# Sack palletizing robot

**Who it is for**
- Plants that fill feed, fertiliser and cement sacks and still stack them by hand.
- They run the machine with their own fitters and pay for its repairs.

**What it is**
- A floor-standing gantry robot with its own pick-up conveyor. It stacks sacks on a pallet.

**Targets**
- Sacks up to 50 kg, 380 to 450 mm wide, up to 700 mm long and 120 to 180 mm thick when flat. They arrive with lumps up to 240 mm thick.
- Paper or woven sacks, dusty and not airtight.
- 400 sacks an hour at any place on a 1,200 x 1,000 mm pallet.
- Stacks up to 1,350 mm high, pallet included.
- No sack or arm may fall when power or air fails.
- 4,000 hours a year; guides and lift last five years.

**Site**
- Ceiling at 2,900 mm; cell of 4.5 x 4.0 m inside the customer's fence.
- Nothing hung from walls or ceiling. Floor anchors are allowed.
- At most 1,100 kg without the control cabinet.
- Pallets come and go by pallet truck at floor level.
- The feeding line delivers at 590 mm above the floor.
- 380 V three-phase, 50 Hz, 6 kW; air at 8 bar.
- Fine dust everywhere.
- The customer's other grippers have mounts to ISO 9409-1-100-6-M8.

**Upkeep**
- A fitter with hand tools reaches every drive and guide with the arm in place.
- Wear parts come from the general trade.

**Making it**
- 120 a year.
- The maker is a steel fabrication and machine-building shop. There is no money for moulds or dies of our own, and only one machine takes a whole frame, so each frame gets a single setting there.

## Design

## What the sack asks of the machine

I budget 50 kg for the sack, 40 for the claw, 25 for carriage and wrist, and 150 for the arm. That is 265 kg to lift. The mast adds about 190 kg, so 455 kg travels. The worst case is a full sack at the end of the arm.

With the pallet's 1,200 mm side along the arm, the sack centres spread over 820 mm. The reach gets 1,100 mm, the travel 2,000 mm and the lift 1,500 mm.

## A wall frame under a low ceiling

The obvious gantry is a bridge with a vertical ram. Its ram must rise by the stack height. Stack 1,350, claw and wrist about 665, and ram 1,350 make 3,365 mm, well over the ceiling.

So the lift goes into a mast that runs along a floor-standing wall frame, and a horizontal arm climbs the mast. The lift motor's top is the highest point, at 2,600 mm.

The frame is 2,750 mm long and 1,900 mm high. Its rails lie 1,738 mm apart. Sack, arm and mast pull forward with about 3.9 kN m, so the mast pulls or pushes each rail with only 3.9 / 1.74 = 2.2 kN. The feet reach 680 mm back and 20 mm forward, which leaves the floor free for the pallet truck. The price is that the machine must be anchored: if one foot's rear pair of M16 anchors takes everything, each holds 3.9 / 0.66 / 2 = 3.0 kN. A reach stop at 1,550 N, 2.2 m up, adds 3.4 kN m and makes that 5.5 kN.

Beams and end posts are 200 x 150 x 3.5 mm tube. An 8 mm wall would add almost 200 kg and break the mass limit.

The conveyor stands under the arm, beside the frame's end. Starting it past that end would add 620 mm and use up the cell's 4.5 m.

## An arm of two beams

With a single beam the wrist would hang at least 95 mm beside it and twist it. Two 50 x 150 x 3 tubes, 200 mm apart inside, let the 140 mm wrist housing hang between them.

At the gussets' ends the moment is about 2.8 kN m, or 35 MPa in each beam (section modulus 40 cm³). Carriage, claw and sack bend the beams by about 1.8 mm at full reach.

The arm hangs on four size 30 guide blocks, 320 mm apart in height. With the lifting force in the middle of the mast, the load's moment is 3.6 kN m. That gives 3.6 / 0.32 / 2 = 5.6 kN a block, against a rating of 38.7 kN.

## Four axes and their motors

**Lift.** A belt would drop the arm if it broke, so I take a 40 mm ball screw, hung from its upper bearing. With a 10 mm lead it would need 5,100 rpm for 850 mm/s; a 40 mm lead needs 1,275. That lead runs back under load, so the motor has a brake. The weight asks 2,600 N. The 3 kW servo with its 3:1 reducer gives 3,820 N, and 3,000 N at full speed. Holding takes 5.5 N m at the motor; the brake has 16.

**Travel.** Moving 1,150 mm in 1.5 s peaks at 2.5 m/s², or 1,150 N. The 1 kW servo gives 2,200 N peak and 745 N continuous. One belt at the top would leave the mast's foot to lag and swing the sack. A vertical line shaft therefore drives a second belt at the bottom beam.

**Reach.** Carriage, claw and sack need 150 N for 600 mm in 1.5 s. A 750 W servo and belt give 530 N.

**Wrist.** Turning a sack by 90° in 1.5 s takes about 20 N m. The reducer is rated at 100 N m. A crossed roller bearing carries the claw, and the output is the ISO flange in the brief.

## Fingers that go under the sack

Suction leaks through woven sacks and lets go when power fails. Squeezing the sides at a friction of 0.3 takes 1,100 N a side on a loose filling. So two jaws with six bent fingers each reach under the sack, between the rollers.

Rollers of 75 mm at 127 mm pitch leave 52 mm gaps for 30 mm fingers. Two pressure plates steady the sack from above with 240 N each. Together with half a sack, lifted at 3.5 m/s², that loads a jaw's fingertips with up to 573 N x 0.105 m = 60 N m. Its air cylinder holds 70 N m, and pilot check valves lock it if the air fails. The push of loose filling against the fingers comes on top, so the grip has to be tested. The jaws need cylinders of 63 mm bore, for 70 x (63/50)² = 111 N m; the test must show what the filling takes of the spare 51.

At 75 mm wide against 65 they pass the cheeks by 2 mm, because the screw heads there are sunk. Their 1,560 N would act 71 mm outside the bearings and bend the 20 mm jaw shafts to 141 MPa. With 71 MPa of twist that makes 187 MPa, and C45 yields above 300; fatigue at the key seats, over 1.6 million grips a year, is still to be worked out. But they are 20 mm longer, so their anchors, and the motion of jaws and cable chains with them, have to be worked out.

The jaws swing outward, so beside a neighbour they must open above its top. The sack then drops by up to its own thickness plus about 20 mm.

## Flattening and placing the sack

A drum on swinging arms presses lumps down. Stop screws set its least gap between 100 and 220 mm, and it can rise to about 270. Side guides on slotted arms centre the sack. At some sack lengths an end stop would stand in the fingers' way, so a photo-eye starts a count on the conveyor motor's encoder instead.

## Sawn, cut and folded steel, milled once

At 120 a year without dies, frame, mast, arm and conveyor are S235 tube, laser-cut plate and folded sheet, welded and painted. Welding pulls them out of true. The rails therefore lie on flat bars 3 to 4 mm thicker than needed, which are milled after welding. The welded seats for ball screw, travel pulleys and reducers are cut in the same setting.

Line shafts, jaw shafts and wrist spindle are C45. Carriage, wrist housing and the claw's frame and swing arms are aluminium, to spare the arm's end. The fingers are laser-cut and bent stainless steel.

Motors, reducers, screw, rails, bearings, belts, chains, cylinders and valves are catalogue parts.

## Cables and air

Three cable chains follow travel, lift and reach. Past the wrist, air tube and valve cable lie in a loose coil of 3.6 turns that tightens and opens over ±180°. The valves ride on the claw, so one tube and one cable serve it. The conveyor's leads cross the floor in a steel conduit.

## Building and repairing

The frame is anchored first, then gets rails, line shaft and belts. The mast is hung on its blocks, followed by screw, arm, carriage, hood, claw and cables. The conveyor slides in last and is aligned so that the fingers pass between the rollers.

The belts are open lengths held by clamps, so a new one is threaded in without pulling a shaft. The belt covers lift off with the drive in place. A hatch in the hood opens on the reach and wrist drives. The arm must be let down on its buffers before the lift motor or its coupling comes off. So that no forgotten step drops it, the screw's lower end needs a second spring brake, sealed against dust and the screw's own grease, for well over 2,600 N x 0.04 m / 2π = 17 N m. This safeguard is still missed. A longer screw end, the brake's seat and seal and its lead have to be worked out, and so has its way in past the lower travel plate, whose face lies only 71 mm behind the screw's axis.

## Check against the brief

- **50 kg:** met by calculation on all four axes. With 50 mm cylinders the jaws have little in hand, so they need the larger ones, and the grip is to be tested. The shelf under the conveyor's motor would yield at a full-torque start of 60 N m, so the inverter's torque limit is set to the rated 31, which leaves about 140 MPa in the shelf. At 1.6 million starts a year its weld bears only about 50, so the shelf must go from 8 mm to 16, for 35 MPa.
- **Sack sizes:** met for flat sacks. The lane takes 330 mm and up, the claw is 498 mm wide inside, the finger row is 665 mm long, and the drum covers both thicknesses. Whether its 200 N press a 240 mm lump below the 200 mm free under the claw's plates is to be tested; if not, the drum needs more weight.
- **400 an hour:** to be tested. A middle place gives 490, but the far corner of the bottom layer takes about 9.0 s, which is just 400 with nothing in hand. So the next sack must roll in while the claw is away, not after: 0.5 s less makes 423.
- **1,350 mm stack:** met. The opening fingers clear 1,519 mm.
- **Nothing falls:** met for the arm, by the brake. Check valves keep the jaws shut on the sack, but that grip is to be tested, and so is the drop at release with paper sacks.
- **Five years:** to be tested. At constant worst load the lift blocks reach six to seven: (38.7 / 5.6)³ x 50 km is about 16,000 km, and 1.6 million sacks a year at about 1.5 m each make 2,400 km. Only 280 mm apart, they would carry 6.4 kN each and reach four to five. Empty returns and nearer places ease that; dust does the opposite. The travel blocks carry up to 4 kN (pull 1.1, weight 1.1, swing 1.8) and reach seven years at 3.9 m a sack; the reach blocks carry far less. By load the screw lasts (39 / 2.6)³ = 3,400 million turns, at 60 million a year. The ball screw has no cover, which is the weak spot here. A bellows would fold to about a tenth of the lift, 150 mm, and the nut stops 23 mm from the upper bearing and 30 from the lower. So the nut has wipers at both ends, which have to be tried in cement dust. The lower travel belt runs under two lengths of folded sheet, which leave it open for 100 mm at the middle post, 90 mm at the driven pulley and 20 mm at the idler; these gaps still need caps.
- **Ceiling:** met, 2,600 mm.
- **Cell:** met, about 3.9 x 3.4 m with the open claw turning at its limits.
- **Mass:** met. My first estimate was 815 kg, but the weldments come out heavier and I expect about 940.
- **Pallet truck, no wall or ceiling fixings:** met, with feet only 20 mm forward and floor anchors alone.
- **590 mm infeed:** met. The rollers' tops are at 587.5 mm and the feet adjust.
- **Supply:** motors total 5.5 kW of the 6; the draw with drive losses is to be measured. Air is used at 5 bar.
- **Gripper mount:** met. The flange's own screw heads are sunk to 10 mm inside its face; at 2 mm a solid pilot would strike them. A stop at the reach drive's peak of 1,550 N swings claw and sack with about 1,200 N x 0.35 m = 420 N m, or 8 kN on one screw. The 5 mm of steel left under its head then take 40 MPa in shear.
- **Hand-tool access:** met for motors, reducers, belts and guide blocks, missed for the ball screw. The travel blocks slide off their rails at the conveyor end, the reach blocks at the rear, inside the hood. The lift rails end 232 mm above the floor, so a block, 97 mm long, slides off below them, the lower one first. With rails down to 72 mm, the arm and then the rail would have to come off to change one. The screw comes out only after the arm; whether the arm may come off for it is a question to the buyer.
- **Trade parts:** met for bearings, belts, chains, guides and cylinders. Missed for the turned pivots on which the jaw cylinders' rear eyes rub, which are our own parts. The larger cylinders must have rear eyes with a ball joint, clamped on these pivots, so that only the bought eye wears. The drum arms turn in bought PTFE-lined bushes, which wear in place of their sleeves.
- **No own moulds or dies, one setting a frame:** met for the seats of rails and drives, with an angle head. The mast's travel plates face back and stay as welded, so their shims on the guide blocks have to be worked out.

## What could still drop a sack or the arm

The larger jaw cylinders with their ball-jointed eyes and the second brake on the ball screw are not yet in the model that follows. They hold up its release, and so do the fatigue sum for the jaw shafts and the test of the grip on loose filling.

design.py (build123d, millimetres) builds the pieces and their assembly, and ends with product, the parts list, where each made piece names the folder of its shop programs. Its other words: bodies: what moves as one, the first standing still; joins: how the copies of a body hold; joints: a tree, each at 0 in the pose drawn; stops: copies that meet at the end of a range; loops: pins that close a linkage; couples: gears, screws, belts and cables; cables: drawn only; order: each copy with the way it comes from, and how far; show: about six seconds of the product at work; stands: false if it is held, hung or bolted down; mounted: what a wall, door or bench holds; yearly: how many are made in a year; spec: the ratings, loads, sizes and flows of such a product; drives: what moves each axis; tools: tool points with their payload. Part 1 of 6:

FILE: design.py
import cmath
import math
from collections import namedtuple
from contextlib import contextmanager
from functools import cache

from build123d import *


# x runs along the arm, y along the wall frame. The frame's face is x = 0, its free end y = 0.
X, Y, Z = Vector(1, 0, 0), Vector(0, 1, 0), Vector(0, 0, 1)
Tube = namedtuple("Tube", "w h wall r")

# ---- Ranges, from the pick-up pose
TRAVEL_WORK, LIFT_WORK, REACH_WORK, WRIST_RANGE = (-1960, 40), (-500, 1000), (-90, 1010), (-180, 180)
TRIP, OVERRUN = 2, 12  # past the working range: the limit switch trips, the buffer touches
TRAVEL_RANGE, LIFT_RANGE, REACH_RANGE = ((low - OVERRUN, high + OVERRUN) for low, high in (TRAVEL_WORK, LIFT_WORK, REACH_WORK))
# From a slow-down switch on, the drive holds its speed under a ramp that ends at 200 mm/s with the working range.
# At peak force travel, lift and reach stop from full speed in 180, 40 and 70, and from 200 mm/s in 7; a buffer gets 10 J at most.
TRAVEL_SLOW, LIFT_SLOW, REACH_SLOW = 200, 60, 80
JAW_SWING, PRESS_STROKE = 55, 150  # the pressure plates come down to 96 over the fingers
RAISED, PALLET_TRAVEL = {"lift": 300}, -1150  # the controller lifts the claw out of the conveyor first, and lowers it further only over the pallet

# ---- Threads
PITCH = {5: 0.8, 6: 1.0, 8: 1.25, 10: 1.5, 12: 1.75, 16: 2.0}
CLEAR = {5: 5.5, 6: 6.6, 8: 9, 10: 11, 12: 13.5, 16: 18}
HEAD = {5: 8.5, 6: 10, 8: 13, 10: 16, 12: 18}
SOCKET = {5: 4, 6: 5, 8: 6, 10: 8, 12: 10}
HEXAGON = {6: (10, 4, 5.2), 10: (16, 6.4, 8.4), 12: (18, 7.5, 10.8), 16: (24, 10, 14.8)}  # across flats, bolt head, nut
SHAFT_D, KEY_W, KEY_SEAT, KEY_WAY = 20, 6, 6.5, 12.8  # DIN 6885 on a 20 shaft: floor of the seat and roof of the way, from the axis
RIVET_NUT = {5: (7, 12), 6: (9, 14)}  # hole and set length of the flush rivet nuts in thin walls
WASHERS = {"Washer M6": (6.4, 12, 1.6), "Washer M10": (10.5, 20, 2), "Large washer": (10.5, 30, 2.5)}  # ISO 7089, ISO 7093
SHAFT_BORE = 20.02  # H7 bore of a bought hub, near its upper limit

# ---- Profile rails, sizes 30 and 25
Guide = namedtuple("Guide", "rail_w rail_h waist pitch screw sink height gap block_w block_l steel_l holes deep")
GUIDE_30 = Guide(28, 26, 20.5, 80, 8, 12, 45, 6, 60, 97.4, 70, 40, 12)
GUIDE_25 = Guide(23, 22, 16.6, 60, 6, 9, 40, 5.5, 48, 84, 58, 35, 9)
Pad = namedtuple("Pad", "w t bar shoulder")  # width, thickness under the rail, thickness of the bar before milling, width of the shoulder
PAD_30, PAD_25, PAD_GAP = Pad(35, 12, 15, 5), Pad(30, 10, 14, 5), 20
LIFT_PAD = Pad(55, 12, 15, 13.5)  # its seams lie beside the column's corners
TRAVEL_PADS, LIFT_PADS, REACH_PADS = 3, 5, 2  # lengths under each rail
TAP_RELIEF = {6: 9, 8: 11}  # holes in the tube behind a pad, where the tap runs out

# ---- Wall frame
FRAME_L, FRAME_H, FRAME_TUBE, CAP_T = 2750, 1900, Tube(200, 150, 3.5, 8), 4
FRAME_X = -FRAME_TUBE.w / 2
FOOT_BACK, FOOT_FRONT, FOOT_W, FOOT_T, FOOT_RIB_T = -680, 20, 160, 12, 10
FOOT_Y = (FOOT_W / 2, FRAME_L / 2, FRAME_L - FOOT_W / 2)
ANCHORS = [(x, y) for x in (-640, -260) for y in (-48, 48)]  # M16 floor anchors
BEAM_L = FRAME_L - 2 * CAP_T
BEAM_TOP = (FOOT_T + FRAME_TUBE.h, FRAME_H)
POST_L = FRAME_H - FOOT_T - 2 * FRAME_TUBE.h
MIDDLE_TUBE, MIDDLE_X = Tube(50, 100, 3, 6), -143
RAIL_DROP, TRAVEL_RAIL_L, TRAVEL_RAIL_Y = 30, 2640, 1400
TRAVEL_RAIL_Z = tuple(top - RAIL_DROP for top in BEAM_TOP)
TRAVEL_SENSOR_Z, POST_VENT_D, POST_VENT_Z = 72, 12, 1520
LEAD_HOLE = 20  # ways for sensor leads
HOOK_Y, HOOK_Z, TOP_RUN_Z, POST_EDGE_Y = (250, 700, 1150, 1600, 2050, 2500), (1250, 1550), 1800, 2606  # cable hooks on the back
HOOK_W, HOOK_T, HOOK_FOOT, HOOK_DROP, HOOK_OUT, HOOK_LIP = 25, 2, 40, 7, 36, 10
FOOT_EARTH, BRIDGE_EARTH, SHELF_EARTH, CONVEYOR_EARTH, TAG_T, TAG_L = (-350, 45), (-140, 70), (-30, 5), (-58, 0), 1.5, 24  # M6 earth screws
BOX_Z, BOX_HOLES = 620, [(y, z) for y in (-50, 50) for z in (-165, 165)]  # connector box
AIR_Z, STOP_Z, SMALL_BOX_HOLES = 1000, 1350, (-45, 45)  # air service unit and stop button

# ---- Belt drives: 8M belts 30 wide on 32 teeth
BELT_PITCH, BELT_W, PULLEY_TEETH = 8, 30, 32
PULLEY_R = PULLEY_TEETH * BELT_PITCH / (2 * math.pi)
BELT_TIP, BELT_LAND, BELT_BACK = 36.65, 40.05, 42.25  # radii round a pulley
PULLEY_FACE, PULLEY_FLANGE_D, PULLEY_FLANGE_T, PULLEY_HUB_D, PULLEY_HUB_L = 34, 87, 2, 50, 12
PULLEY_HALF = PULLEY_FACE / 2 + PULLEY_FLANGE_T
PULLEY_SCREW_Z = -PULLEY_HALF - PULLEY_HUB_L / 2
BELT_RISE = 33  # middle of a belt over the face that its tensioner lies on
CLAMP_L, CLAMP_H, CLAMP_T, BELT_PAD_H, BELT_PAD_T = 120, 56, 12, 60, 10
CLAMP_HOLES = [(u, v) for u in (-45, 0, 45) for v in (-21, 21)]
FORK_NOSE, FORK_THROAT, FORK_BACK, FORK_W, FORK_GAP, FORK_R = 22, 50, 72, 50, 42, 11
IDLER_BEARING_D, IDLER_BEARING_W, IDLER_SHOULDER_D, CIRCLIP_D, CIRCLIP_W = 47, 20.6, 41, 49.5, 1.85  # 3204-2RS, DIN 472
IDLER_PIN_D, IDLER_SPACER_D, IDLER_SPACER_L = 19.98, 25, 10.6
IDLER_SEAT_D = IDLER_BEARING_D - 0.02  # N7; the shoulder and the circlip locate the ring
JACK_X, LUG_W, LUG_H, LUG_T = 93, 50, 58, 12  # the jack bolt takes up 10 and lets out 6
SADDLE_Y, SADDLE_T, LUG_GUSSET, LUG_GUSSET_T, LUG_GUSSET_OFF = (-8, 27), 10, (60, 50, 4), 8, 17
BUFFER_D, BUFFER_L, BUFFER_STUD = 40, 30, 11
DRIVE_PLATE, DRIVE_PLATE_T, DRIVE_LEG_W, DRIVE_LEG_T, DRIVE_RISE = 110, 12, 60, 10, 23
DRIVE_LEG_OFF = DRIVE_PLATE / 2 - DRIVE_LEG_T

# ---- Servos and planetary reducers
Servo = namedtuple("Servo", "square length cap flange spigot circle screw shaft shaft_l socket")
SERVO_130 = Servo(130, 190, 28, 12, 110, 145, 8, 22, 50, 23)
SERVO_80 = Servo(80, 120, 18, 8, 70, 90, 6, 19, 35, 16)
SERVO_60 = Servo(60, 110, 18, 8, 50, 70, 5, 14, 30, 16)
Reducer = namedtuple("Reducer", "servo height body neck spigot shaft shaft_l")
TRAVEL_REDUCER = Reducer(SERVO_80, 72, 90, 45, 70, SHAFT_D, 0)
REACH_REDUCER = Reducer(SERVO_80, 72, 90, 45, 70, SHAFT_D, 66)
WRIST_REDUCER = Reducer(SERVO_60, 105, 90, 80, 90, 25, 55)
LIFT_REDUCER = Reducer(SERVO_130, 175, 115, 95, 80, 25, 53)
REDUCER_FLANGE, REDUCER_FLANGE_T, REDUCER_HOLES, LIFT_REDUCER_CIRCLE, RING_GEAR_Z = 100, 10, 84, 100, (32, 75)
COLLAR_D, COLLAR_Z, COLLAR_SCREW_Z, COLLAR_TURN = 44, (-24, -6), -18, 135  # of the hollow output
SOCKET_L, PLUG_GRIP, ENCODER_SOCKET, PLUG_L = 12, 10, 12, {12: 30, 16: 30, 23: 50}
Coupling = namedtuple("Coupling", "d length screw")
COUPLING_55, COUPLING_65, COUPLING_BORE_L, COUPLING_SCREW_IN = Coupling(55, 76, 6), Coupling(65, 90, 8), 35, 14

# ---- Travel drive
LINE_X, LINE_Y, TRAVEL_CENTRES = -135, 210, 283 * BELT_PITCH
TRAVEL_BELT_Z = tuple(top + BELT_RISE for top in BEAM_TOP)
TRAVEL_DRIVE_RISE = PULLEY_HALF + 2 - COLLAR_Z[0] - DRIVE_PLATE_T
TRAVEL_DRIVE_Z = TRAVEL_BELT_Z[1] + TRAVEL_DRIVE_RISE + DRIVE_PLATE_T
LINE_BEARING_D, LINE_BEARING_W, LINE_BEARING_RING = 42, 12, 26  # 6004-2RS, in the beam under each pulley
CUP_HOLE, CUP_D, CUP_L, CUP_DEPTH, CUP_SHOULDER_D, CUP_SEAT_D = 50, 49.8, 17, 13, 37, LINE_BEARING_D - 0.02  # N7
LINE_FOOT, LINE_L, LINE_SEATS, LINE_KEYS = BEAM_TOP[0] - CUP_DEPTH - 1, 924, (66, 102), (50, 100)  # each of the two line shafts, and its open key seats
LINE_JOINT = LINE_FOOT + LINE_L + COUPLING_55.length - 2 * COUPLING_BORE_L
LINE_HOLE, SHELF_Z, SHELF_W, SHELF_NOSE, SHELF_T, SHELF_TURN = 25, (235, 900, 1660), 120, 42, 10, -30
COVER_Y, COVER_L = (268, 1444), 1175  # in two lengths that lift off without the drive
COVER_FRONT, COVER_TOP, COVER_LIP, COVER_DROP, COVER_T = -74, 70, 28, 50, 1.5
COVER_SCREWS, COVER_SCREW_Z = (50, COVER_L / 2, COVER_L - 50), FRAME_H - 30
DRIVE_COVER_Y, DRIVE_COVER_SCREWS = (100, COVER_Y[0] - 1), (25, 140)
COVER_SCREW_Y = [DRIVE_COVER_Y[0] + y for y in DRIVE_COVER_SCREWS] + [start + y for start in COVER_Y for y in COVER_SCREWS]
LOWER_COVER_Y, LOWER_COVER_L = (255, 1427), 1068  # on either side of the middle post
LOWER_COVER_FRONT, LOWER_COVER_TOP, LOWER_COVER_LIP = -77, 76, 12  # the belt arm runs in the slit between the travel tray and the lip
LOWER_COVER_SCREWS = (50, LOWER_COVER_L / 2, LOWER_COVER_L - 50)
LOWER_SCREW_Y = [start + y for start in LOWER_COVER_Y for y in LOWER_COVER_SCREWS]
SKIRT_Y, SKIRT_H, SKIRT_T = (COVER_Y[0], 2440), 25, 2  # the belt arm runs in the slit between skirt and cover

# ---- Flanged bearing unit UCFL204
UNIT_L, UNIT_W, UNIT_BOLTS, UNIT_FLANGE, UNIT_HUB, UNIT_H, UNIT_RING, UNIT_GRUB_Z = 113, 60, 90, 12, 25.5, 33.3, 28.2, 29

# ---- Mast
MAST_Y = 2440
COLUMN_TUBE, COLUMN_Y, COLUMN_FOOT, MAST_TOP = Tube(120, 80, 4, 8), 220, 60, 2222
MAST_HALF = COLUMN_Y + COLUMN_TUBE.h / 2
TRAVEL_PLATE_X, TRAVEL_PLATE_T, TRAVEL_PLATE_HALF, TRAVEL_PLATE_Z, TRAVEL_BLOCK_Y = PAD_30.t + GUIDE_30.height, 12, 235, (-82, 138), 140
MAST_BACK = TRAVEL_PLATE_X + TRAVEL_PLATE_T
MAST_FACE = MAST_BACK + COLUMN_TUBE.w
HEAD_X, HEAD_Y, HEAD_T = (60, 242), (-MAST_HALF, 290), 13
LIFT_RAIL_L, LIFT_RAIL_Z = 1980, 1222  # a guide block comes off below
BELT_ARM_Y, BELT_ARM_W, BELT_ARM_T = -130, 60, 8  # narrow, to clear the bend of the cable chain at the end of the travel
BELT_ARM_L = TRAVEL_PLATE_X - (LINE_X + BELT_BACK + BELT_PAD_T)
TRAVEL_BUFFER_X = -45
SCREW_X, SCREW_D, SCREW_LEAD, SCREW_FOOT, SCREW_L = 140, 40, 40, 400, 1665
JOURNAL_D, JOURNAL_L, LOCK_THREAD_L, DRIVE_END_L, TAIL_L, SCREW_KEY, SCREW_KEY_SEAT = 30, 47, 25, 38, 30, (8, 7, 28), 8.5
SUPPORT_W, SUPPORT_BOSS, SUPPORT_AXIS, SUPPORT_WING, SUPPORT_H, SUPPORT_BOLTS = 128, 76, 51, 78, 89, 102  # BK30, BF30
SUPPORT_HOLE, SUPPORT_SINK_D, SUPPORT_SINK = 14, 20, 13  # for M12
FIXED_L, FIXED_ROWS, FLOATING_L = 45, (11, 34), 32
BRIDGE_H, BRIDGE_T, BRIDGE_Z = 130, 15, (360, 2005)
SEAT_CUT, BRIDGE_SEAT_HALF, BRIDGE_SEAT_R = 2, 75, 10  # the supports' seats are milled in the welded mast
BRIDGE_LEDGES = (SCREW_FOOT + 2 - BRIDGE_Z[0], SCREW_FOOT + SCREW_L - BRIDGE_Z[1])  # the fixed support stands on the upper one
BRIDGE_FACE = SCREW_X - SUPPORT_AXIS + SEAT_CUT
NUT_D, NUT_L, NUT_FLANGE_D, NUT_FLANGE_T, NUT_FLATS, NUT_CIRCLE, NUT_Z = 73, 88, 114, 17, 84, 93, 959
NUT_HOLES = [(NUT_CIRCLE / 2 * math.cos(math.radians(a)), NUT_CIRCLE / 2 * math.sin(math.radians(a))) for a in (60, 120, 240, 300)]
SEAT_BACK, SEAT_STEP, SEAT_HALF, SEAT_T, STRAP_W, STRAP_T, STRAP_FOOT, STRAP_TOP = -46, 55, 130, 23, 130, 18, 845, 1000
STRAP_DOWEL_Z = 894
STRAP_HOLES = [(y, STRAP_DOWEL_Z + z) for y in (-42, 42) for z in (-26, 26)]
LIFT_BUFFER_Y, LIFT_SENSOR_X = 100, 150
LIFT_CAM_W, LIFT_CAM_T, LIFT_CAM_Z = 20, 6, (930, 1010)
COLUMN_LEAD_Z, MAST_BOX_Z, ARM_BOX_Y = 680, 760, -70
DUCT_X, DUCT_Z, DUCT_W, DUCT_H, DUCT_WALL, DUCT_SCREWS = 118, (440, 2200), 60, 40, 2, (60, 880, 1700)

# ---- Cable chains and their trays
CHAIN_W, CHAIN_H, CHAIN_LINK, CHAIN_CHEEK, CHAIN_BAR, CHAIN_PIN, CHAIN_BOLTS, CHAIN_SWING = 65, 36, 56, 5, 4, 11, 28, (-1, 32)
TRAY_W, TRAY_H, TRAY_T = 75, 45, 2
TRAVEL_TRAY_X, TRAVEL_TRAY_Y, TRAVEL_TRAY_L = -40.5, (155, 1331), 1175  # in two lengths
TRAVEL_TRAY_SCREWS = (85, 869)  # their heads lie between the chain's cross bars
TRAVEL_CHAIN_FIXED, TRAVEL_CHAIN_BEND, TRAVEL_CHAIN_R, TRAVEL_CHAIN_END, TRAVEL_CHAIN_CROWN = 2480, 1313, 138, (2480, 540), (575, 5)
LIFT_TRAY_Y, LIFT_TRAY_Z, TAB_Z, TAB_H, TAB_T, TAB_LAP = -362.5, (380, 2210), (428, 1100, 1700, 2120), 50, 6, 60
LIFT_CHAIN_BEND, LIFT_CHAIN_R, LIFT_CHAIN_END = 1790, 140, 1090
REACH_TRAY_X, REACH_CHAIN_FIXED, REACH_CHAIN_BEND, REACH_CHAIN_R = (305, 2335), 640, 1865, 115
REACH_CHAIN_END, REACH_CHAIN_CROWN = (1066, 1421), (120, 50)
BRACKET_T, BRACKET_LAP = 6, 45

# ---- Arm
LIFT_PLATE_X, LIFT_PLATE_T, LIFT_PLATE_HALF, LIFT_PLATE_Z, LIFT_BLOCK_Z = MAST_FACE + LIFT_PAD.t + GUIDE_30.height, 19, 275, (757, 1205), (820, 1140)
NUT_WINDOW_HALF, NUT_WINDOW_Z = 80, (1015, 1165)  # for the grease gun
ARM_ROOT = LIFT_PLATE_X + LIFT_PLATE_T
ARM_TUBE, ARM_Y, ARM_FOOT, ARM_END, NOSE_T = Tube(50, 150, 3, 6), 125, 1000, 2335, 3  # their upper third lies in the hood
ARM_Z, ARM_TOP, ARM_HALF, ARM_INSIDE = ARM_FOOT + ARM_TUBE.h / 2, ARM_FOOT + ARM_TUBE.h, ARM_Y + ARM_TUBE.w / 2, ARM_Y - ARM_TUBE.w / 2
NOSE_TIE_X, VENT_D = 2300, 6
GUSSET_L, GUSSET_H, GUSSET_HEEL, GUSSET_TIP, GUSSET_T = 160, 210, 10, 50, 5  # on both webs of each beam
HOOD_X, HOOD_Z, HOOD_HALF, HOOD_T, HOOD_BEVEL = (395, 2375), (1107, 1550), 168, 1.5, (2120, 1325)
HOOD_SLOT, HOOD_LUG_X, HOOD_LUG_W, HOOD_LUG_Z, HOOD_SCREW_Z = (795, 2020, 1355, 1458), (630, 1450, 2290), 30, (1060, 1132), 1120
HOOD_BACK_Z, HOOD_WAY, HOOD_WAY_D = ARM_TOP + 7, (-70, 1270), 40  # the rear wall's foot and its cable notch
HATCH_T, HATCH_EDGE, HATCH_SCREWS, HATCH_OPENING, HATCH_RAISE, CLINCH_HOLE = 1.2, 20, 33, 48, 5, 6.4  # from the far side's edge
REACH_TRAY_Y, REACH_TRAY_Z = -HOOD_HALF - TRAY_W / 2, HOOD_LUG_Z[0]
REACH_RAIL_Y, REACH_RAIL_X, REACH_RAIL_L = 120, 1540, 1420
REACH_SENSOR_Z, SENSOR_PLATE, SENSOR_PLATE_T, SENSOR_PLATE_HOLES, SENSOR_L = 1030, 42, 6, [(-13, -13), (13, 13)], 80
REACH_SLOW_Z, SHORT_SENSOR_L, ARM_LEAD_X = 1100, 35, 640  # the slow-down switches and their leads lie in the near beam
REACH_DRIVE_X, REACH_CENTRES, ROOT_SHELF_L, ROOT_SHELF_HALF, ROOT_SHELF_T = 500, 219 * BELT_PITCH, 130, 165, 10
SQUARE_TUBE = Tube(70, 70, 3, 6)
STAND_TUBE = Tube(70, 70, 5, 10)  # its top wall carries the reach belt's jack lug
REACH_BELT_Z = ARM_TOP + STAND_TUBE.h + BELT_RISE
REACH_DRIVE_Z = REACH_BELT_Z + DRIVE_RISE + DRIVE_PLATE_T
REACH_BUFFER_Y, REACH_STOP_T = 60, 12

# ---- Reach carriage and wrist
WRIST_X = 1080
CARRIAGE_Z, CARRIAGE_T, CARRIAGE_L, CARRIAGE_W, CARRIAGE_R, REACH_BLOCK_X = ARM_TOP + PAD_25.t + GUIDE_25.height, 20, 220, 300, 6, 68
CARRIAGE_TOP, CARRIAGE_SINKS = CARRIAGE_Z + CARRIAGE_T, {6: (11, 7), 8: (15, 9)}
REACH_BELT_Y = CARRIAGE_W / 2 - BELT_BACK
EDGE_SCREWS, CARRIAGE_WAY, CARRIAGE_WAY_D = (-30, 0, 30), (84, -30), 25
FLAG_HOLES, FLAG_X, FLAG_Y, FLAG_T, FLAG_DROP = [(-98, -66), (-78, -66)], (-250, -230), (-90, -52), 3, 205  # its tongue works the limit switches
FLAG_CAM_X, FLAG_CAM_DROP = (-290, -190), 135  # its blade works the slow-down switches
CHAIN_POST_X, CHAIN_POST_TOP, CHAIN_POST_HOLES = (-165, -95), 1398, [(-150, 1378), (-110, 1378)]
CHAIN_SHELF_T, CHAIN_SHELF_LEG, CHAIN_SHELF_X = 3, 38, (-180, 45)
TERMINAL_L, TERMINAL_W, TERMINAL_H, TERMINAL_HOLES = 90, 60, 48, (-30, 30)
GLAND_D, GLAND_L, GLAND_ACROSS, GLAND_UP = 21, 22, 14, 12  # M16, four to a face
HOUSING_D, HOUSING_WAIST, HOUSING_BORE, HOUSING_L, HOUSING_RIMS, HOUSING_CIRCLE, SPIGOT_L = 140, 100, 80, 215, (40, 188), 120, 5
RING_BORE, RING_D, RING_W, RING_SPLIT, RING_INNER, RING_OUTER, RING_SINK, RING_RELIEF = 55, 120, 15, 85, 65, 105, 5.4, 92  # crossed roller bearing
RING_Z = CARRIAGE_Z - HOUSING_L
SPINDLE_COLLAR_D, SPINDLE_COLLAR_T, SPINDLE_D, SPINDLE_SHOULDER, SPINDLE_L, SPINDLE_NOSE, SPINDLE_CIRCLE = 76, 10, 40, 124, 158, 7, 36
FLANGE_D, FLANGE_T, FLANGE_CIRCLE, FLANGE_RECESS, FLANGE_RECESS_L, FLANGE_GAP = 125, 28, 100, 63, 10, 2  # ISO 9409-1-100-6-M8
FLANGE_SEAT = 18  # of its own screw heads, from the face: they clear a solid pilot
SPINDLE_KEY, FLANGE_THREAD_L, FLANGE_DOWEL_L = (SPINDLE_SHOULDER + 4, SPINDLE_L - 2), 18, 12
FLANGE_Z = RING_Z - FLANGE_GAP - FLANGE_T
WRIST_KEY_ANGLE, ACCESS_D, ACCESS_Z = -45, 12, SPINDLE_SHOULDER + COUPLING_65.length - COUPLING_SCREW_IN  # the way to the coupling's upper set screw
COIL_R, COIL_Z, COIL_ANGLES = 68, (1158, 1042), (40, 1350)  # 3.6 turns, which go from radius 60 to 79 over the wrist's range
COIL_POST_R, COIL_POST_W, COIL_POST_T, COIL_POST_FOOT, COIL_POST_HOLES = 82, 30, 4, 118, [(-8, -106), (8, -106)]
LINE_CLAMP, LINE_CLAMP_PITCH, LINE_CLAMP_GRIP, CLAW_LINES = (16, 32, 10), 20, 4, {-1: 8, 1: 6}  # the air tube lies under the valves' cable
LINE_KINK, LINE_DROP_R, LINE_DROP_ANGLES, LINE_RUN_Z = 12, 80, {-1: -57, 1: -50}, {-1: 970, 1: 980}  # both turn out to the valves only under the arm's beams

# ---- Claw, from the middle between the jaw shafts
CLAW_Z, JAW_X = 865, 190
HUB_L, HUB_W, HUB_T, PILOT_SEAT, PILOT_PLAY, PILOT_BORE, PILOT_L = 470, 190, 15, 60, 0.04, 54, 20
HUB_V = FLANGE_Z - HUB_T - CLAW_Z
SPINE_X, SPINE_W, SPINE_H, SPINE_L, SPINE_SCREWS, SPINE_END_SCREWS = 80, 30, 50, 524, (-210, -100, 100, 210), (13, 37)
CHEEK_T, CHEEK_HALF, CHEEK_H, CHEEK_HOLE = 15, 252, 34, 26
CRANK_L, CRANK_ANGLE, CRANK_T, CRANK_HUB, CRANK_EYE = 86, 67, 20, 27, 18
CYLINDER_Y, ANCHOR_V, EYE_W, EYE_BORE = -316.5, 75, 21, 16
CYLINDER_SQUARE, CYLINDER_L, CYLINDER_CAP, CYLINDER_STROKE, REAR_EYE, ROD_OUT, ROD_THREAD, ROD_END_L, ROD_NUT = 65, 186, 33, 80, 27, 37, 32, 64, 8  # ISO 15552, bore 50
CYLINDER_SHUT = REAR_EYE + CYLINDER_L + ROD_OUT + ROD_NUT + ROD_END_L
CRANK_PIN = (JAW_X + CRANK_L * math.cos(math.radians(CRANK_ANGLE + JAW_SWING)), CRANK_L * math.sin(math.radians(CRANK_ANGLE + JAW_SWING)))
ANCHOR_U = CRANK_PIN[0] - math.sqrt(CYLINDER_SHUT**2 - (CRANK_PIN[1] - ANCHOR_V) ** 2)
CRANK_PIN_L, PIN_THREAD_L, PIN_SPACER_D, EYE_PLAY, EYE_PIN_D = 25, 18, 25, 0.4, EYE_BORE - 0.03
BUSH_D, BUSH_BORE, BUSH_FOOT = 30, 10.5, -CYLINDER_Y - SPINE_L / 2 - CHEEK_T - (EYE_W + EYE_PLAY) / 2
BUSH_L = BUSH_FOOT + EYE_W + EYE_PLAY
CRANK_Y = CYLINDER_Y + EYE_W / 2 - CRANK_PIN_L
JAW_SHAFT_Y = (CRANK_Y - CRANK_T, 275)
SWING_Y, SWING_T, SWING_HUB, SWING_W, SWING_KNEE, JAW_KEY_L = 127, 20, 28, 30, -115, 28
BAR_U, BAR_T, BAR_H, BAR_L, BAR_V = 65, 20, 25, 670, (-170, -245)
FINGER_W, FINGER_T, FINGER_R, FINGER_TOP, FINGER_V, FINGER_TIP, FINGERS = 30, 6, 10, -155, -330, -105, 6
WASHER_D, WASHER_T = 40, 5
PRESS_Y, PRESS_L, PRESS_HOLES, PRESS_YOKE, PRESS_PLATE, PRESS_PLATE_T, PRESS_LIP = 165, PRESS_STROKE + 37, (-30, 30), 12, (260, 190), 2, 14
PRESS_BODY, PRESS_UP, PRESS_BRACKET, PRESS_BRACKET_HOLES = (93, 42), 50, (90, 20, 50), (-35, 35)  # the cylinders stand through the hub plate
PRESS_SCREWS = [(x, z) for x in (-18, 18) for z in (-12, -38)]
VALVE_HOLES, VALVE_T = (-55, 55), 48

# ---- Pick-up conveyor
CONVEYOR_X, CONVEYOR_Y, CONVEYOR_Z, SKIN_T = (665, 1545), (2130, 3720), (185, 455), 3
ROLLERS, ROLLER_PITCH, ROLLER_Z, ROLLER_D, ROLLER_WALL, ROLLER_X, DISC_T, ROLLER_SHAFT_L = 12, 127, 550, 75, 1.5, (700, 1478), 6, 950
ROLLER_Y = [MAST_Y + (k - 2) * ROLLER_PITCH for k in range(ROLLERS)]
FINGER_Y = [(k - (FINGERS - 1) / 2) * ROLLER_PITCH for k in range(FINGERS)]
CONVEYOR_MID = sum(CONVEYOR_X) / 2
COMB_T, COMB_FOOT, COMB_TOP, TOOTH_W, COMB_SLOT = 10, 395, 612, 56, 24
LEG_Y, LEG_Z, LEG_PLATE_T = (2320, 3680), (50, 390), 20
SPROCKET_X, SPROCKET_TEETH, SPROCKET_ROW, SPROCKET_HUB, CHAIN_PITCH, CHAIN_PINS = 1504, 12, 12, 35, 12.7, 17  # 08B-1, ISO 606; a connecting link is 3.9 wider
GUARD_X, GUARD_Y, GUARD_TOP, GUARD_LIP, GUARD_T = 1483, (2146, 3623), 585, 20, 1.5  # over the chains, just under the rollers' tops
GEARMOTOR_X, GEARMOTOR_Z, GEARMOTOR_FOOT = 1420, ROLLER_Z - 20 * CHAIN_PITCH, 50
GEARMOTOR_HOLES = [(x, y) for x in (-27, 27) for y in (-35, 35)]
MOTOR_SHELF_W, MOTOR_SHELF_T, SHIM_T, SHIMS = 110, 8, 2, 2  # each shim that comes out tightens the drive chain
STAY_W, STAY_T, STAY_SCREWS, EYE_Z, EYE_ASIDE, EYE_L = 30, 3, (410, 440), 626, -38, 40  # the eyes look over the bearings and past the open fingers
EYE_Y = tuple(ROLLER_Y[k] + ROLLER_PITCH / 2 for k in (2, 8))
GUIDE_STAY_Y = tuple(ROLLER_Y[k] + ROLLER_PITCH / 2 for k in (6, 9))
GUARD_TAB_Y = (*EYE_Y, ROLLER_Y[10] + ROLLER_PITCH / 2)
GUIDE_Y, GUIDE_KNEE, GUIDE_FLARE, NEAR_GUIDE_Z, FAR_GUIDE_Z, GUIDE_STEP = (2790, 3720), 3420, 135, (645, 680), (615, 725), 3150
LANE_W, LANE_RANGE = 490, (370, 610)  # between the guides, about the claw's middle: the sack's width and 40
GUIDE_ARM_Z, GUIDE_ARM_T, GUIDE_STAY_T, GUIDE_STAY_IN, GUIDE_CLAMP_IN = 655, 5, 6, 45, 28
UNDER_LEAD_Z, EYE_LEAD_DRIFT = 165, -80
TRUNKING_Y, TRUNKING_Z, TRUNKING_W, TRUNKING_SCREWS = (2180, 3650), 205, 40, (60, 735, 1410)
CONDUIT_D, CONDUIT_WALL, CONDUIT_R, CONDUIT_HOLE, CONDUIT_X, CONDUIT_TOP = 25, 1.5, 60, 25.5, (585, -160), 470
CLIP_BAND, CLIP_W, CLIP_TAB, CLIP_Z = 1.5, 12, 24, 400
CONDUIT_Y = FRAME_L + CLIP_BAND + CONDUIT_D / 2
DRUM_D, DRUM_WALL, DRUM_X, DRUM_Y, DRUM_Z, DRUM_RECESS = 220, 3, (720, 1480), 3210, 865, 15
DRUM_POST_TUBE, DRUM_POST_Z, DRUM_POST_BOLTS, DRUM_POST_HOLE_Z = Tube(50, 50, 3, 6), (200, 1220), (290, 425), 545
LEG_HOLE_D, LEG_HOLE_Z = 9, (85, 135)
# The drum trails on swinging arms and presses with 200 N. Its stop screws set the least gap from 100 to 220; a thicker sack lifts it, here to 270.
DRUM_PIVOT_Z, DRUM_LIFT, DRUM_ARM_W, DRUM_ARM_T, DRUM_HUB_R = 1150, 12, 70, 10, 22
HEEL_L, HEEL_SCREW, HORN_L, HORN_W, DRUM_TIE, DRUM_TIE_AT = 95, 80, 55, 24, (30, 2), 150
PIVOT_D, PIVOT_L, PIVOT_BUSH_D, PIVOT_FLANGE_D, PIVOT_FLANGE_T, PIVOT_PLAY = 20, 14, 23, 30, 1.5, 1.25  # the play takes up the widths of the weldments
DRUM_STOP_X, DRUM_STOP_Z, DRUM_STOP_T = (-15, 35), (-100, 65), 10  # from the stop screw and the pivot
SLEEVE_D, SLEEVE_WALL, SLEEVE_HOLE = 20, 4.5, 20.25  # welded through a tube where a bolt clamps it


# ======== Drawing aids
CUT, UP = Mode.SUBTRACT, (Align.CENTER, Align.CENTER, Align.MIN)


def pose(origin, z=Z, x=None):
    """A place whose own z and x point the given ways."""
    return Plane(origin, x_dir=x or (Y if abs(z.X) > 0.9 else X), z_dir=z).location


def grid(w, h=None, at=(0, 0)):
    return [(at[0] + u * w / 2, at[1] + v * (h or w) / 2) for u in (-1, 1) for v in (-1, 1)]


def polar(r, degrees):
    return r * math.cos(math.radians(degrees)), r * math.sin(math.radians(degrees))


def circle_of(d, count, start=0):
    return [polar(d / 2, start + 360 * k / count) for k in range(count)]


def span(x0, x1, y0, y1, r=0, mode=Mode.ADD):
    """In a sketch: a rectangle between limits."""
    with Locations(((x0 + x1) / 2, (y0 + y1) / 2)):
        if r:
            RectangleRounded(abs(x1 - x0), abs(y1 - y0), r, mode=mode)
        else:
            Rectangle(abs(x1 - x0), abs(y1 - y0), mode=mode)


def outline(*points, mode=Mode.ADD):
    """In a sketch: a polygon, given either way round."""
    area = sum(a[0] * b[1] - b[0] * a[1] for a, b in zip(points, points[1:] + points[:1]))
    Polygon(*(points if area > 0 else points[::-1]), align=None, mode=mode)


def bores(d, points):
    """In a sketch: round holes."""
    with Locations(*points):
        Circle(d / 2, mode=CUT)


def link(a, b, width, mode=Mode.ADD):
    """In a sketch: a bar with round ends about a and b."""
    with Locations(((a[0] + b[0]) / 2, (a[1] + b[1]) / 2)):
        SlotCenterToCenter(math.dist(a, b), width, rotation=math.degrees(math.atan2(b[1] - a[1], b[0] - a[0])), mode=mode)


def block(x0, x1, y0, y1, z0, z1, mode=Mode.ADD):
    with Locations(((x0 + x1) / 2, (y0 + y1) / 2, (z0 + z1) / 2)):
        Box(abs(x1 - x0), abs(y1 - y0), abs(z1 - z0), mode=mode)


def rod(d, z0, z1, mode=Mode.ADD):
    with Locations((0, 0, min(z0, z1))):
        Cylinder(d / 2, abs(z1 - z0), align=UP, mode=mode)


def drill(d, depth, way, points, mode=CUT):
    with Locations(*[pose(p, way) for p in points]):
        Cylinder(d / 2, depth, align=UP, mode=mode)


def tap(d, depth, way, points):
    """Blind threads; the core hole runs three pitches further."""
    drill(d, depth, way, points)
    drill(d - PITCH[d], depth + 3 * PITCH[d], way, points)


def rims(part, d, *levels):
    """The circular edges of one diameter at the given heights."""
    return [e for e in part.edges().filter_by(GeomType.CIRCLE) if abs(2 * e.radius - d) < 0.005 and any(abs(e.arc_center.Z - z) < 0.005 for z in levels)]


def tube_section(tube, plane):
    with BuildSketch(plane) as section:
        RectangleRounded(tube.w, tube.h, tube.r)
        RectangleRounded(tube.w - 2 * tube.wall, tube.h - 2 * tube.wall, tube.r - tube.wall, mode=CUT)
    return section.sketch


def folded(plane, t, r, *points):
    """The section of bent sheet, t thick with inside radius r, about the middle line through points."""
    line = [Vector(*p) for p in points]
    ways = [(b - a).normalized() for a, b in zip(line, line[1:])]
    normals = [Z.cross(w) for w in ways]
    mitres = [(a + b) / (1 + a.dot(b)) * t / 2 for a, b in zip(normals[:1] + normals, normals + normals[-1:])]
    with BuildSketch(plane) as section:
        outline(*[(q.X, q.Y) for q in [p + m for p, m in zip(line, mitres)] + [p - m for p, m in zip(line, mitres)][::-1]])
        for p, m, a, b in zip(line[1:], mitres[1:], ways, ways[1:]):
            inward = m * math.copysign(1, a.cross(b).Z)
            fillet(section.vertices().sort_by_distance(p + inward)[0], r)
            fillet(section.vertices().sort_by_distance(p - inward)[0], r + t)
    return section.sketch


def rail_holes(guide, length):
    count = int((length - 20) // guide.pitch) + 1
    return [(k - (count - 1) / 2) * guide.pitch for k in range(count)]


def keyed_bore():
    """In a sketch: the reamed bore of a hub, with its keyway toward +x."""
    Circle(SHAFT_BORE / 2, mode=CUT)
    span(0, KEY_WAY, -KEY_W / 2, KEY_W / 2, mode=CUT)


def key_seat(z0, z1, width=KEY_W, floor=KEY_SEAT):
    """The round-ended seat of a key, toward +x on a shaft along z."""
    with BuildSketch(Plane.YZ.offset(floor)) as seat:
        link((0, z0 + width / 2), (0, z1 - width / 2), width)
    extrude(seat.sketch, amount=SHAFT_D, mode=CUT)


def switch_places(work, cam, past):
    """Where a cam's leading edges stand when its axis is so far past each end of its working range."""
    return [end + edge + side * past for end, edge, side in zip(work, cam, (-1, 1))]


TRAVEL_CAM_Y = (MAST_Y - TRAVEL_PLATE_HALF, MAST_Y + TRAVEL_PLATE_HALF)
TRAVEL_SENSOR_Y = switch_places(TRAVEL_WORK, TRAVEL_CAM_Y, TRIP) + switch_places(TRAVEL_WORK, TRAVEL_CAM_Y, -TRAVEL_SLOW)
LIFT_SENSOR_Z = switch_places(LIFT_WORK, LIFT_CAM_Z, TRIP) + switch_places(LIFT_WORK, LIFT_CAM_Z, -LIFT_SLOW)
REACH_SENSOR_X = switch_places(REACH_WORK, [WRIST_X + x for x in FLAG_X], TRIP)
REACH_SLOW_X = switch_places(REACH_WORK, [WRIST_X + x for x in FLAG_CAM_X], -REACH_SLOW)


# ======== Wall frame
@cache
def make_foot():
    with BuildPart() as foot:
        with BuildSketch():
            span(FOOT_BACK, FOOT_FRONT, -FOOT_W / 2, FOOT_W / 2, 10)
            bores(CLEAR[16], ANCHORS)
            bores(6, [FOOT_EARTH])
        extrude(amount=FOOT_T)
    return foot.part


@cache
def make_foot_rib():
    """Ends in line with the beam's top wall and is welded over its top, so that it does not bear on the middle of the thin web."""
    length, height = -FOOT_BACK - FRAME_TUBE.w - 20, FRAME_TUBE.h - 2
    with BuildPart() as rib:
        with BuildSketch():
            outline((0, 0), (0, height), (-20, height), (-length, 15), (-length, 0))
        extrude(amount=FOOT_RIB_T)
    return rib.part


def frame_beam():
    h = FRAME_TUBE.h / 2
    with BuildPart() as beam:
        extrude(tube_section(FRAME_TUBE, Plane.XZ), amount=-BEAM_L)
        drill(TAP_RELIEF[GUIDE_30.screw], FRAME_TUBE.wall, -X, [(FRAME_TUBE.w / 2, TRAVEL_RAIL_Y + y - CAP_T, h - RAIL_DROP) for y in rail_holes(GUIDE_30, TRAVEL_RAIL_L)])
        drill(CUP_HOLE, FRAME_TUBE.wall, -Z, [(LINE_X - FRAME_X, LINE_Y - CAP_T, h)])
    return beam.part


@cache
def make_bottom_beam():
    w, z = FRAME_TUBE.w / 2, TRAVEL_SENSOR_Z - FOOT_T - FRAME_TUBE.h / 2
    with BuildPart() as beam:
        add(frame_beam())
        drill(12, FRAME_TUBE.wall, -X, [(w, y - CAP_T, z) for y in TRAVEL_SENSOR_Y])  # M12 x 1
        drill(LEAD_HOLE, FRAME_TUBE.wall, X, [(-w, TRAVEL_SENSOR_Y[1] - CAP_T, z)])
        drill(RIVET_NUT[5][0], FRAME_TUBE.wall, X, [(-w, y - CAP_T, COVER_SCREW_Z - FRAME_H + FRAME_TUBE.h / 2) for y in LOWER_SCREW_Y])
        drill(RIVET_NUT[6][0], FRAME_TUBE.wall, -Z, [(TRAVEL_TRAY_X - FRAME_X + x, y - CAP_T, FRAME_TUBE.h / 2) for x, y in travel_tray_screws() + chain_bolts(TRAVEL_CHAIN_FIXED - CHAIN_LINK / 2)])
    return beam.part


@cache
def make_top_beam():
    h = FRAME_TUBE.h / 2
    with BuildPart() as beam:
        add(frame_beam())
        drill(LINE_HOLE, FRAME_TUBE.wall, Z, [(LINE_X - FRAME_X, LINE_Y - CAP_T, -h)])
        drill(RIVET_NUT[5][0], FRAME_TUBE.wall, X, [(FRAME_X, y - CAP_T, COVER_SCREW_Z - FRAME_H + h) for y in COVER_SCREW_Y])
    return beam.part


@cache
def make_beam_cap():
    with BuildPart() as cap:
        with BuildSketch():
            RectangleRounded(FRAME_TUBE.w, FRAME_TUBE.h, FRAME_TUBE.r)
        extrude(amount=CAP_T)
    return cap.part


@cache
def make_drive_post():
    with BuildPart() as post:
        extrude(tube_section(FRAME_TUBE, Plane.XY), amount=POST_L)
        drill(RIVET_NUT[5][0], FRAME_TUBE.wall, X, [(FRAME_X, 0, STOP_Z + z - BEAM_TOP[0]) for z in SMALL_BOX_HOLES])
        drill(POST_VENT_D, FRAME_TUBE.wall, Y, [(0, -FRAME_TUBE.h / 2, POST_VENT_Z - BEAM_TOP[0])])
    return post.part


@cache
def make_supply_post():
    with BuildPart() as post:
        extrude(tube_section(FRAME_TUBE, Plane.XY), amount=POST_L)
        drill(RIVET_NUT[6][0], FRAME_TUBE.wall, X, [(FRAME_X, y, BOX_Z + z - BEAM_TOP[0]) for y, z in BOX_HOLES])
        drill(RIVET_NUT[5][0], FRAME_TUBE.wall, X, [(FRAME_X, y, AIR_Z - BEAM_TOP[0]) for y in SMALL_BOX_HOLES])
        drill(RIVET_NUT[5][0], FRAME_TUBE.wall, -Y, [(CONDUIT_X[1] + CLIP_TAB - FRAME_X, FRAME_TUBE.h / 2, CLIP_Z - BEAM_TOP[0])])
    return post.part


@cache
def make_middle_post():
    with BuildPart() as post:
        extrude(tube_section(MIDDLE_TUBE, Plane.XY), amount=POST_L)
    return post.part


@cache
def make_cable_hook():
    with BuildPart() as hook:
        extrude(folded(Plane.XY, HOOK_T, HOOK_T, (HOOK_T / 2, -HOOK_FOOT), (HOOK_T / 2, -HOOK_DROP), (HOOK_OUT, -HOOK_DROP), (HOOK_OUT, HOOK_LIP)), amount=HOOK_W / 2, both=True)
    return hook.part


def pad_pitch(guide, length, count):
    return len(rail_holes(guide, length)) * guide.pitch / count


def rail_pad(guide, pad, length, count):
    """One length of the flat bar under a profile rail. Seat and reference shoulder are milled, and the holes tapped, in the welded frame."""
    half, edge = (pad_pitch(guide, length, count) - PAD_GAP) / 2, -guide.rail_w / 2
    with BuildPart() as bar:
        with BuildSketch():
            span(-half, half, edge - pad.shoulder, edge - pad.shoulder + pad.w)
            bores(guide.screw, [(x, 0) for x in rail_holes(guide, 2 * half)])
        extrude(amount=pad.bar)
        block(-half, half, edge, edge + pad.w, pad.t, pad.bar, CUT)
    return bar.part


@cache
def make_travel_rail_pad():
    return rail_pad(GUIDE_30, PAD_30, TRAVEL_RAIL_L, TRAVEL_PADS)


@cache
def make_lift_rail_pad():
    return rail_pad(GUIDE_30, LIFT_PAD, LIFT_RAIL_L, LIFT_PADS)


@cache
def make_reach_rail_pad():
    return rail_pad(GUIDE_25, PAD_25, REACH_RAIL_L, REACH_PADS)


def tray_section(plane):
    half = (TRAY_W - TRAY_T) / 2
    return folded(plane, TRAY_T, TRAY_T, (-half, TRAY_H), (-half, TRAY_T / 2), (half, TRAY_T / 2), (half, TRAY_H))


def chain_bolts(along):
    """The two holes of a chain's end link: across the chain, and along it."""
    return [(side * CHAIN_BOLTS / 2, along) for side in (-1, 1)]


def travel_tray_screws():
    return [(0, start + y) for start in TRAVEL_TRAY_Y for y in TRAVEL_TRAY_SCREWS]


def tray(length, holes):
    with BuildPart() as channel:
        extrude(tray_section(Plane.XZ), amount=-length)
        drill(CLEAR[6], TRAY_T, Z, [(x, y, 0) for x, y in holes])
    return channel.part


@cache
def make_travel_tray():
    return tray(TRAVEL_TRAY_L, [(0, y) for y in TRAVEL_TRAY_SCREWS] + chain_bolts(TRAVEL_CHAIN_FIXED - CHAIN_LINK / 2 - TRAVEL_TRAY_Y[1]))


@cache
def make_lift_tray():
    return tray(LIFT_TRAY_Z[1] - LIFT_TRAY_Z[0], chain_bolts(TAB_Z[0] - LIFT_TRAY_Z[0]))


@cache
def make_reach_tray():
    return tray(REACH_TRAY_X[1] - REACH_TRAY_X[0], chain_bolts(REACH_CHAIN_FIXED + CHAIN_LINK / 2 - REACH_TRAY_X[0]))


def cover(length, lip, screws, front=COVER_FRONT, top=COVER_TOP):
    back = -FRAME_TUBE.w - COVER_T / 2
    with BuildPart() as sheet:
        extrude(folded(Plane.XZ, COVER_T, COVER_T, (back, -COVER_DROP), (back, top), (front, top), (front, top - lip)), amount=-length)
        drill(CLEAR[6], COVER_T, X, [(back - COVER_T / 2, y, COVER_SCREW_Z - FRAME_H) for y in screws])
    return sheet.part


@cache
def make_belt_cover():
    return cover(COVER_L, COVER_LIP, COVER_SCREWS)


@cache
def make_lower_belt_cover():
    return cover(LOWER_COVER_L, LOWER_COVER_LIP, LOWER_COVER_SCREWS, LOWER_COVER_FRONT, LOWER_COVER_TOP)


@cache
def make_drive_cover():
    """Carries the belt cover on round the travel pulley; the drive plate is its roof there."""
    length = DRIVE_COVER_Y[1] - DRIVE_COVER_Y[0]
    with BuildPart() as sheet:
        add(cover(length, COVER_TOP - 1, DRIVE_COVER_SCREWS))
        block(-FRAME_TUBE.w - COVER_T, 0, LINE_Y - DRIVE_PLATE / 2 - 2 - DRIVE_COVER_Y[0], length, COVER_TOP - 3 * COVER_T, COVER_TOP + COVER_T, CUT)
    return sheet.part


@cache
def make_belt_skirt():
    with BuildPart() as skirt:
        with BuildSketch():
            span(0, SKIRT_Y[1] - SKIRT_Y[0], 0, SKIRT_H)
        extrude(amount=SKIRT_T)
    return skirt.part


# ======== Belt drives
@cache
def make_bearing_shelf():
    half, post = SHELF_W / 2, FRAME_TUBE.h - LINE_Y
    with BuildPart() as shelf:
        with BuildSketch() as face:
            outline((-half, post), (half, post), (half, -8), (-12, SHELF_NOSE), (-half, SHELF_NOSE))
            fillet(face.vertices(), 3)
            bores(CHEEK_HOLE, [(0, 0)])
            bores(10, circle_of(UNIT_BOLTS, 2, SHELF_TURN))
        extrude(amount=SHELF_T)
    return shelf.part


@cache
def make_bearing_cup():
    """Welded flush into a beam's top wall, z = 0, and bored afterwards. The pulley then runs between two bearings: 70 MPa in the shaft at 2200 N of belt pull."""
    with BuildPart() as cup:
        rod(CUP_D, -CUP_L, 0)
        rod(CUP_SEAT_D, -CUP_DEPTH, 0, CUT)
        rod(CUP_SHOULDER_D, -CUP_L, 0, CUT)
        chamfer(rims(cup, CUP_SEAT_D, 0) + rims(cup, CUP_D, 0), 0.5)
    return cup.part


@cache
def make_line_shaft():
    with BuildPart() as shaft:
        rod(SHAFT_D, 0, LINE_L)
        key_seat(-KEY_W, LINE_SEATS[0])
        key_seat(LINE_L - LINE_SEATS[1], LINE_L + KEY_W)
    return shaft.part


@cache
def make_drive_plate():
    with BuildPart() as plate:
        with BuildSketch():
            RectangleRounded(DRIVE_PLATE, DRIVE_PLATE, 5)
            Circle(TRAVEL_REDUCER.spigot / 2, mode=CUT)
            bores(8, grid(REDUCER_HOLES))
        extrude(amount=DRIVE_PLATE_T)
        chamfer(rims(plate, TRAVEL_REDUCER.spigot, DRIVE_PLATE_T), 0.5)
    return plate.part


def drive_leg(height):
    with BuildPart() as leg:
        with BuildSketch():
            span(-DRIVE_LEG_W / 2, DRIVE_LEG_W / 2, 0, height)
        extrude(amount=DRIVE_LEG_T)
    return leg.part


@cache
def make_travel_drive_leg():
    return drive_leg(BELT_RISE + TRAVEL_DRIVE_RISE)


@cache
def make_reach_drive_leg():
    return drive_leg(REACH_BELT_Z + DRIVE_RISE - ARM_TOP - ROOT_SHELF_T)


@cache
def make_buffer_lug():
    with BuildPart() as lug:
        with BuildSketch() as face:
            span(-LUG_W / 2, LUG_W / 2, 0, LUG_H)
            fillet(face.vertices().group_by(Axis.Y)[-1], 8)
            bores(8, [(0, BELT_RISE)])
        extrude(amount=LUG_T)
    return lug.part


@cache
def make_jack_lug():
    with BuildPart() as lug:
        with BuildSketch() as face:
            span(-LUG_W / 2, LUG_W / 2, 0, LUG_H)
            fillet(face.vertices().group_by(Axis.Y)[-1], 8)
            with Locations((0, LUG_H)):
                SlotCenterToCenter(2 * (LUG_H - BELT_RISE), 13, rotation=90, mode=CUT)
        extrude(amount=LUG_T)
    return lug.part


@cache
def make_jack_saddle():
    """The jack lug is welded into its slot from both sides; it carries the belt's moment out to the beam's two webs."""
    half, middle = FRAME_TUBE.w / 2 - FRAME_TUBE.r, FRAME_X - LINE_X
    with BuildPart() as saddle:
        with BuildSketch():
            span(middle - half, middle + half, *SADDLE_Y, 3)
            span(-LUG_W / 2 - 0.15, LUG_W / 2 + 0.15, -0.15, LUG_T + 0.15, mode=CUT)
        extrude(amount=SADDLE_T)
    return saddle.part


def gusset(length, height, toe, t):
    with BuildPart() as plate:
        with BuildSketch():
            outline((0, 0), (length, 0), (length, toe), (t, height), (0, height))
        extrude(amount=t)
    return plate.part


@cache
def make_stop_gusset():
    return gusset(*LUG_GUSSET, LUG_GUSSET_T)


@cache
def make_idler_fork():
    with BuildPart() as fork:
        block(-FORK_NOSE, FORK_BACK, -FORK_W / 2, FORK_W / 2, -BELT_RISE, BELT_RISE)
        with BuildSketch(Plane.XZ):
            span(-2 * FORK_NOSE, FORK_THROAT, -FORK_GAP / 2, FORK_GAP / 2, FORK_R)
        extrude(amount=FORK_W, both=True, mode=CUT)
        rod(SHAFT_D, -BELT_RISE, BELT_RISE, CUT)
        drill(12, FORK_BACK - FORK_THROAT, -X, [(FORK_BACK, 0, 0)])
        drill(6, FORK_NOSE, X, [(-FORK_NOSE, 0, (BELT_RISE + FORK_GAP / 2) / 2)])
    return fork.part


@cache
def make_idler_wheel():
    seat = IDLER_BEARING_W / 2
    with BuildPart() as wheel:
        rod(PULLEY_FLANGE_D, -PULLEY_HALF, -PULLEY_FACE / 2)
        rod(2 * BELT_TIP, -PULLEY_FACE / 2, PULLEY_FACE / 2)
        rod(PULLEY_FLANGE_D, PULLEY_FACE / 2, PULLEY_HALF)
        rod(IDLER_SHOULDER_D, -PULLEY_HALF, -seat, CUT)
        rod(IDLER_SEAT_D, -seat, PULLEY_HALF, CUT)
        rod(CIRCLIP_D, seat, seat + CIRCLIP_W, CUT)
        chamfer(rims(wheel, IDLER_SEAT_D, PULLEY_HALF), 1)
    return wheel.part


@cache
def make_idler_pin():
    with BuildPart() as pin:
        rod(IDLER_PIN_D, 0.5 - BELT_RISE, BELT_RISE - 0.5)
        chamfer(pin.edges().filter_by(GeomType.CIRCLE), 1)
    return pin.part


def spacer(d, bore, length):
    with BuildPart() as ring:
        rod(d, 0, length)
        rod(bore, 0, length, CUT)
        chamfer(rims(ring, d, length), 0.3)
    return ring.part


@cache
def make_idler_spacer():
    return spacer(IDLER_SPACER_D, SHAFT_D + 0.25, IDLER_SPACER_L)


@cache
def make_belt_arm():
    with BuildPart() as arm:
        with BuildSketch():
            span(-BELT_ARM_L, 0, -BELT_ARM_W / 2, BELT_ARM_W / 2)
        extrude(amount=BELT_ARM_T)
    return arm.part


@cache
def make_belt_pad():
    with BuildPart() as pad:
        with BuildSketch():
            RectangleRounded(CLAMP_L, BELT_PAD_H, 3)
            bores(6, CLAMP_HOLES)
        extrude(amount=BELT_PAD_T)
    return pad.part

# ======== Mast
def mast_column():
    with BuildPart() as column:
        extrude(tube_section(COLUMN_TUBE, Plane.XY), amount=MAST_TOP - COLUMN_FOOT)
        drill(TAP_RELIEF[GUIDE_30.screw], COLUMN_TUBE.wall, -X, [(COLUMN_TUBE.w / 2, 0, LIFT_RAIL_Z + z - COLUMN_FOOT) for z in rail_holes(GUIDE_30, LIFT_RAIL_L)])
    return column.part


@cache
def make_chain_column():
    with BuildPart() as column:
        add(mast_column())
        drill(RIVET_NUT[5][0], COLUMN_TUBE.wall, Y, [(DUCT_X - MAST_BACK - COLUMN_TUBE.w / 2, -COLUMN_TUBE.h / 2, DUCT_Z[0] + z - COLUMN_FOOT) for z in DUCT_SCREWS])
        drill(RIVET_NUT[5][0], COLUMN_TUBE.wall, X, [(-COLUMN_TUBE.w / 2, 0, MAST_BOX_Z + z - COLUMN_FOOT) for z in TERMINAL_HOLES])
    return column.part


@cache
def make_sensor_column():
    with BuildPart() as column:
        add(mast_column())
        drill(12, COLUMN_TUBE.wall, Y, [(LIFT_SENSOR_X - MAST_BACK - COLUMN_TUBE.w / 2, -COLUMN_TUBE.h / 2, z - COLUMN_FOOT) for z in LIFT_SENSOR_Z])  # M12 x 1
        drill(LEAD_HOLE, COLUMN_TUBE.wall, X, [(-COLUMN_TUBE.w / 2, 0, COLUMN_LEAD_Z - COLUMN_FOOT)])
    return column.part


def travel_plate_holes():
    return [p for y in (-TRAVEL_BLOCK_Y, TRAVEL_BLOCK_Y) for p in grid(GUIDE_30.holes, at=(y, 0))]


@cache
def make_travel_plate():
    with BuildPart() as plate:
        with BuildSketch():
            span(-TRAVEL_PLATE_HALF, TRAVEL_PLATE_HALF, *TRAVEL_PLATE_Z, 5)
            bores(CLEAR[8], travel_plate_holes())
        extrude(amount=TRAVEL_PLATE_T)
    return plate.part


@cache
def make_head_plate():
    with BuildPart() as plate:
        with BuildSketch():
            span(HEAD_X[0] - SCREW_X, HEAD_X[1] - SCREW_X, *HEAD_Y, 5)
            Circle(LIFT_REDUCER.spigot / 2, mode=CUT)
            bores(CLEAR[10], circle_of(LIFT_REDUCER_CIRCLE, 4, 45))
        extrude(amount=HEAD_T)
        chamfer(rims(plate, LIFT_REDUCER.spigot, HEAD_T), 0.5)
    return plate.part


def bridge(rows, seat, earth=None):
    half = COLUMN_Y - COLUMN_TUBE.h / 2
    with BuildPart() as plate:
        with BuildSketch():
            span(-half, half, 0, BRIDGE_H)
            bores(12, [(side * SUPPORT_BOLTS / 2, z) for side in (-1, 1) for z in rows])
            if earth:
                bores(6, [earth])
        extrude(amount=BRIDGE_T)
        with BuildSketch(Plane.XY.offset(BRIDGE_T)):
            span(-BRIDGE_SEAT_HALF, BRIDGE_SEAT_HALF, *seat, BRIDGE_SEAT_R)
        extrude(amount=-SEAT_CUT, mode=CUT)
    return plate.part


@cache
def make_lower_bridge():
    return bridge([SCREW_FOOT - FLOATING_L / 2 - BRIDGE_Z[0]], (-BRIDGE_H, BRIDGE_LEDGES[0]), BRIDGE_EARTH)


@cache
def make_upper_bridge():
    return bridge([SCREW_FOOT + SCREW_L + z - BRIDGE_Z[1] for z in FIXED_ROWS], (BRIDGE_LEDGES[1], 2 * BRIDGE_H))


@cache
def make_tray_tab():
    with BuildPart() as tab:
        with BuildSketch():
            span(5 - TRAY_W / 2, TAB_LAP - MAST_HALF - LIFT_TRAY_Y, -TAB_H / 2, TAB_H / 2, 3)
            bores(6, chain_bolts(0))
        extrude(amount=TAB_T)
    return tab.part


@cache
def make_travel_chain_bracket():
    t, leg = BRACKET_T, BRIDGE_FACE - BRIDGE_T - BRACKET_T / 2 - TRAVEL_TRAY_X
    foot = BRIDGE_Z[0] + BRIDGE_H - BRACKET_LAP - (TRAVEL_CHAIN_END[1] - CHAIN_H / 2)
    with BuildPart() as bracket:
        extrude(folded(Plane.XZ, t, 8, (-CHAIN_W / 2, -t / 2), (leg, -t / 2), (leg, foot)), amount=CHAIN_LINK / 2, both=True)
        drill(6, t, -Z, [(x, y, 0) for x, y in chain_bolts(0)])
    return bracket.part
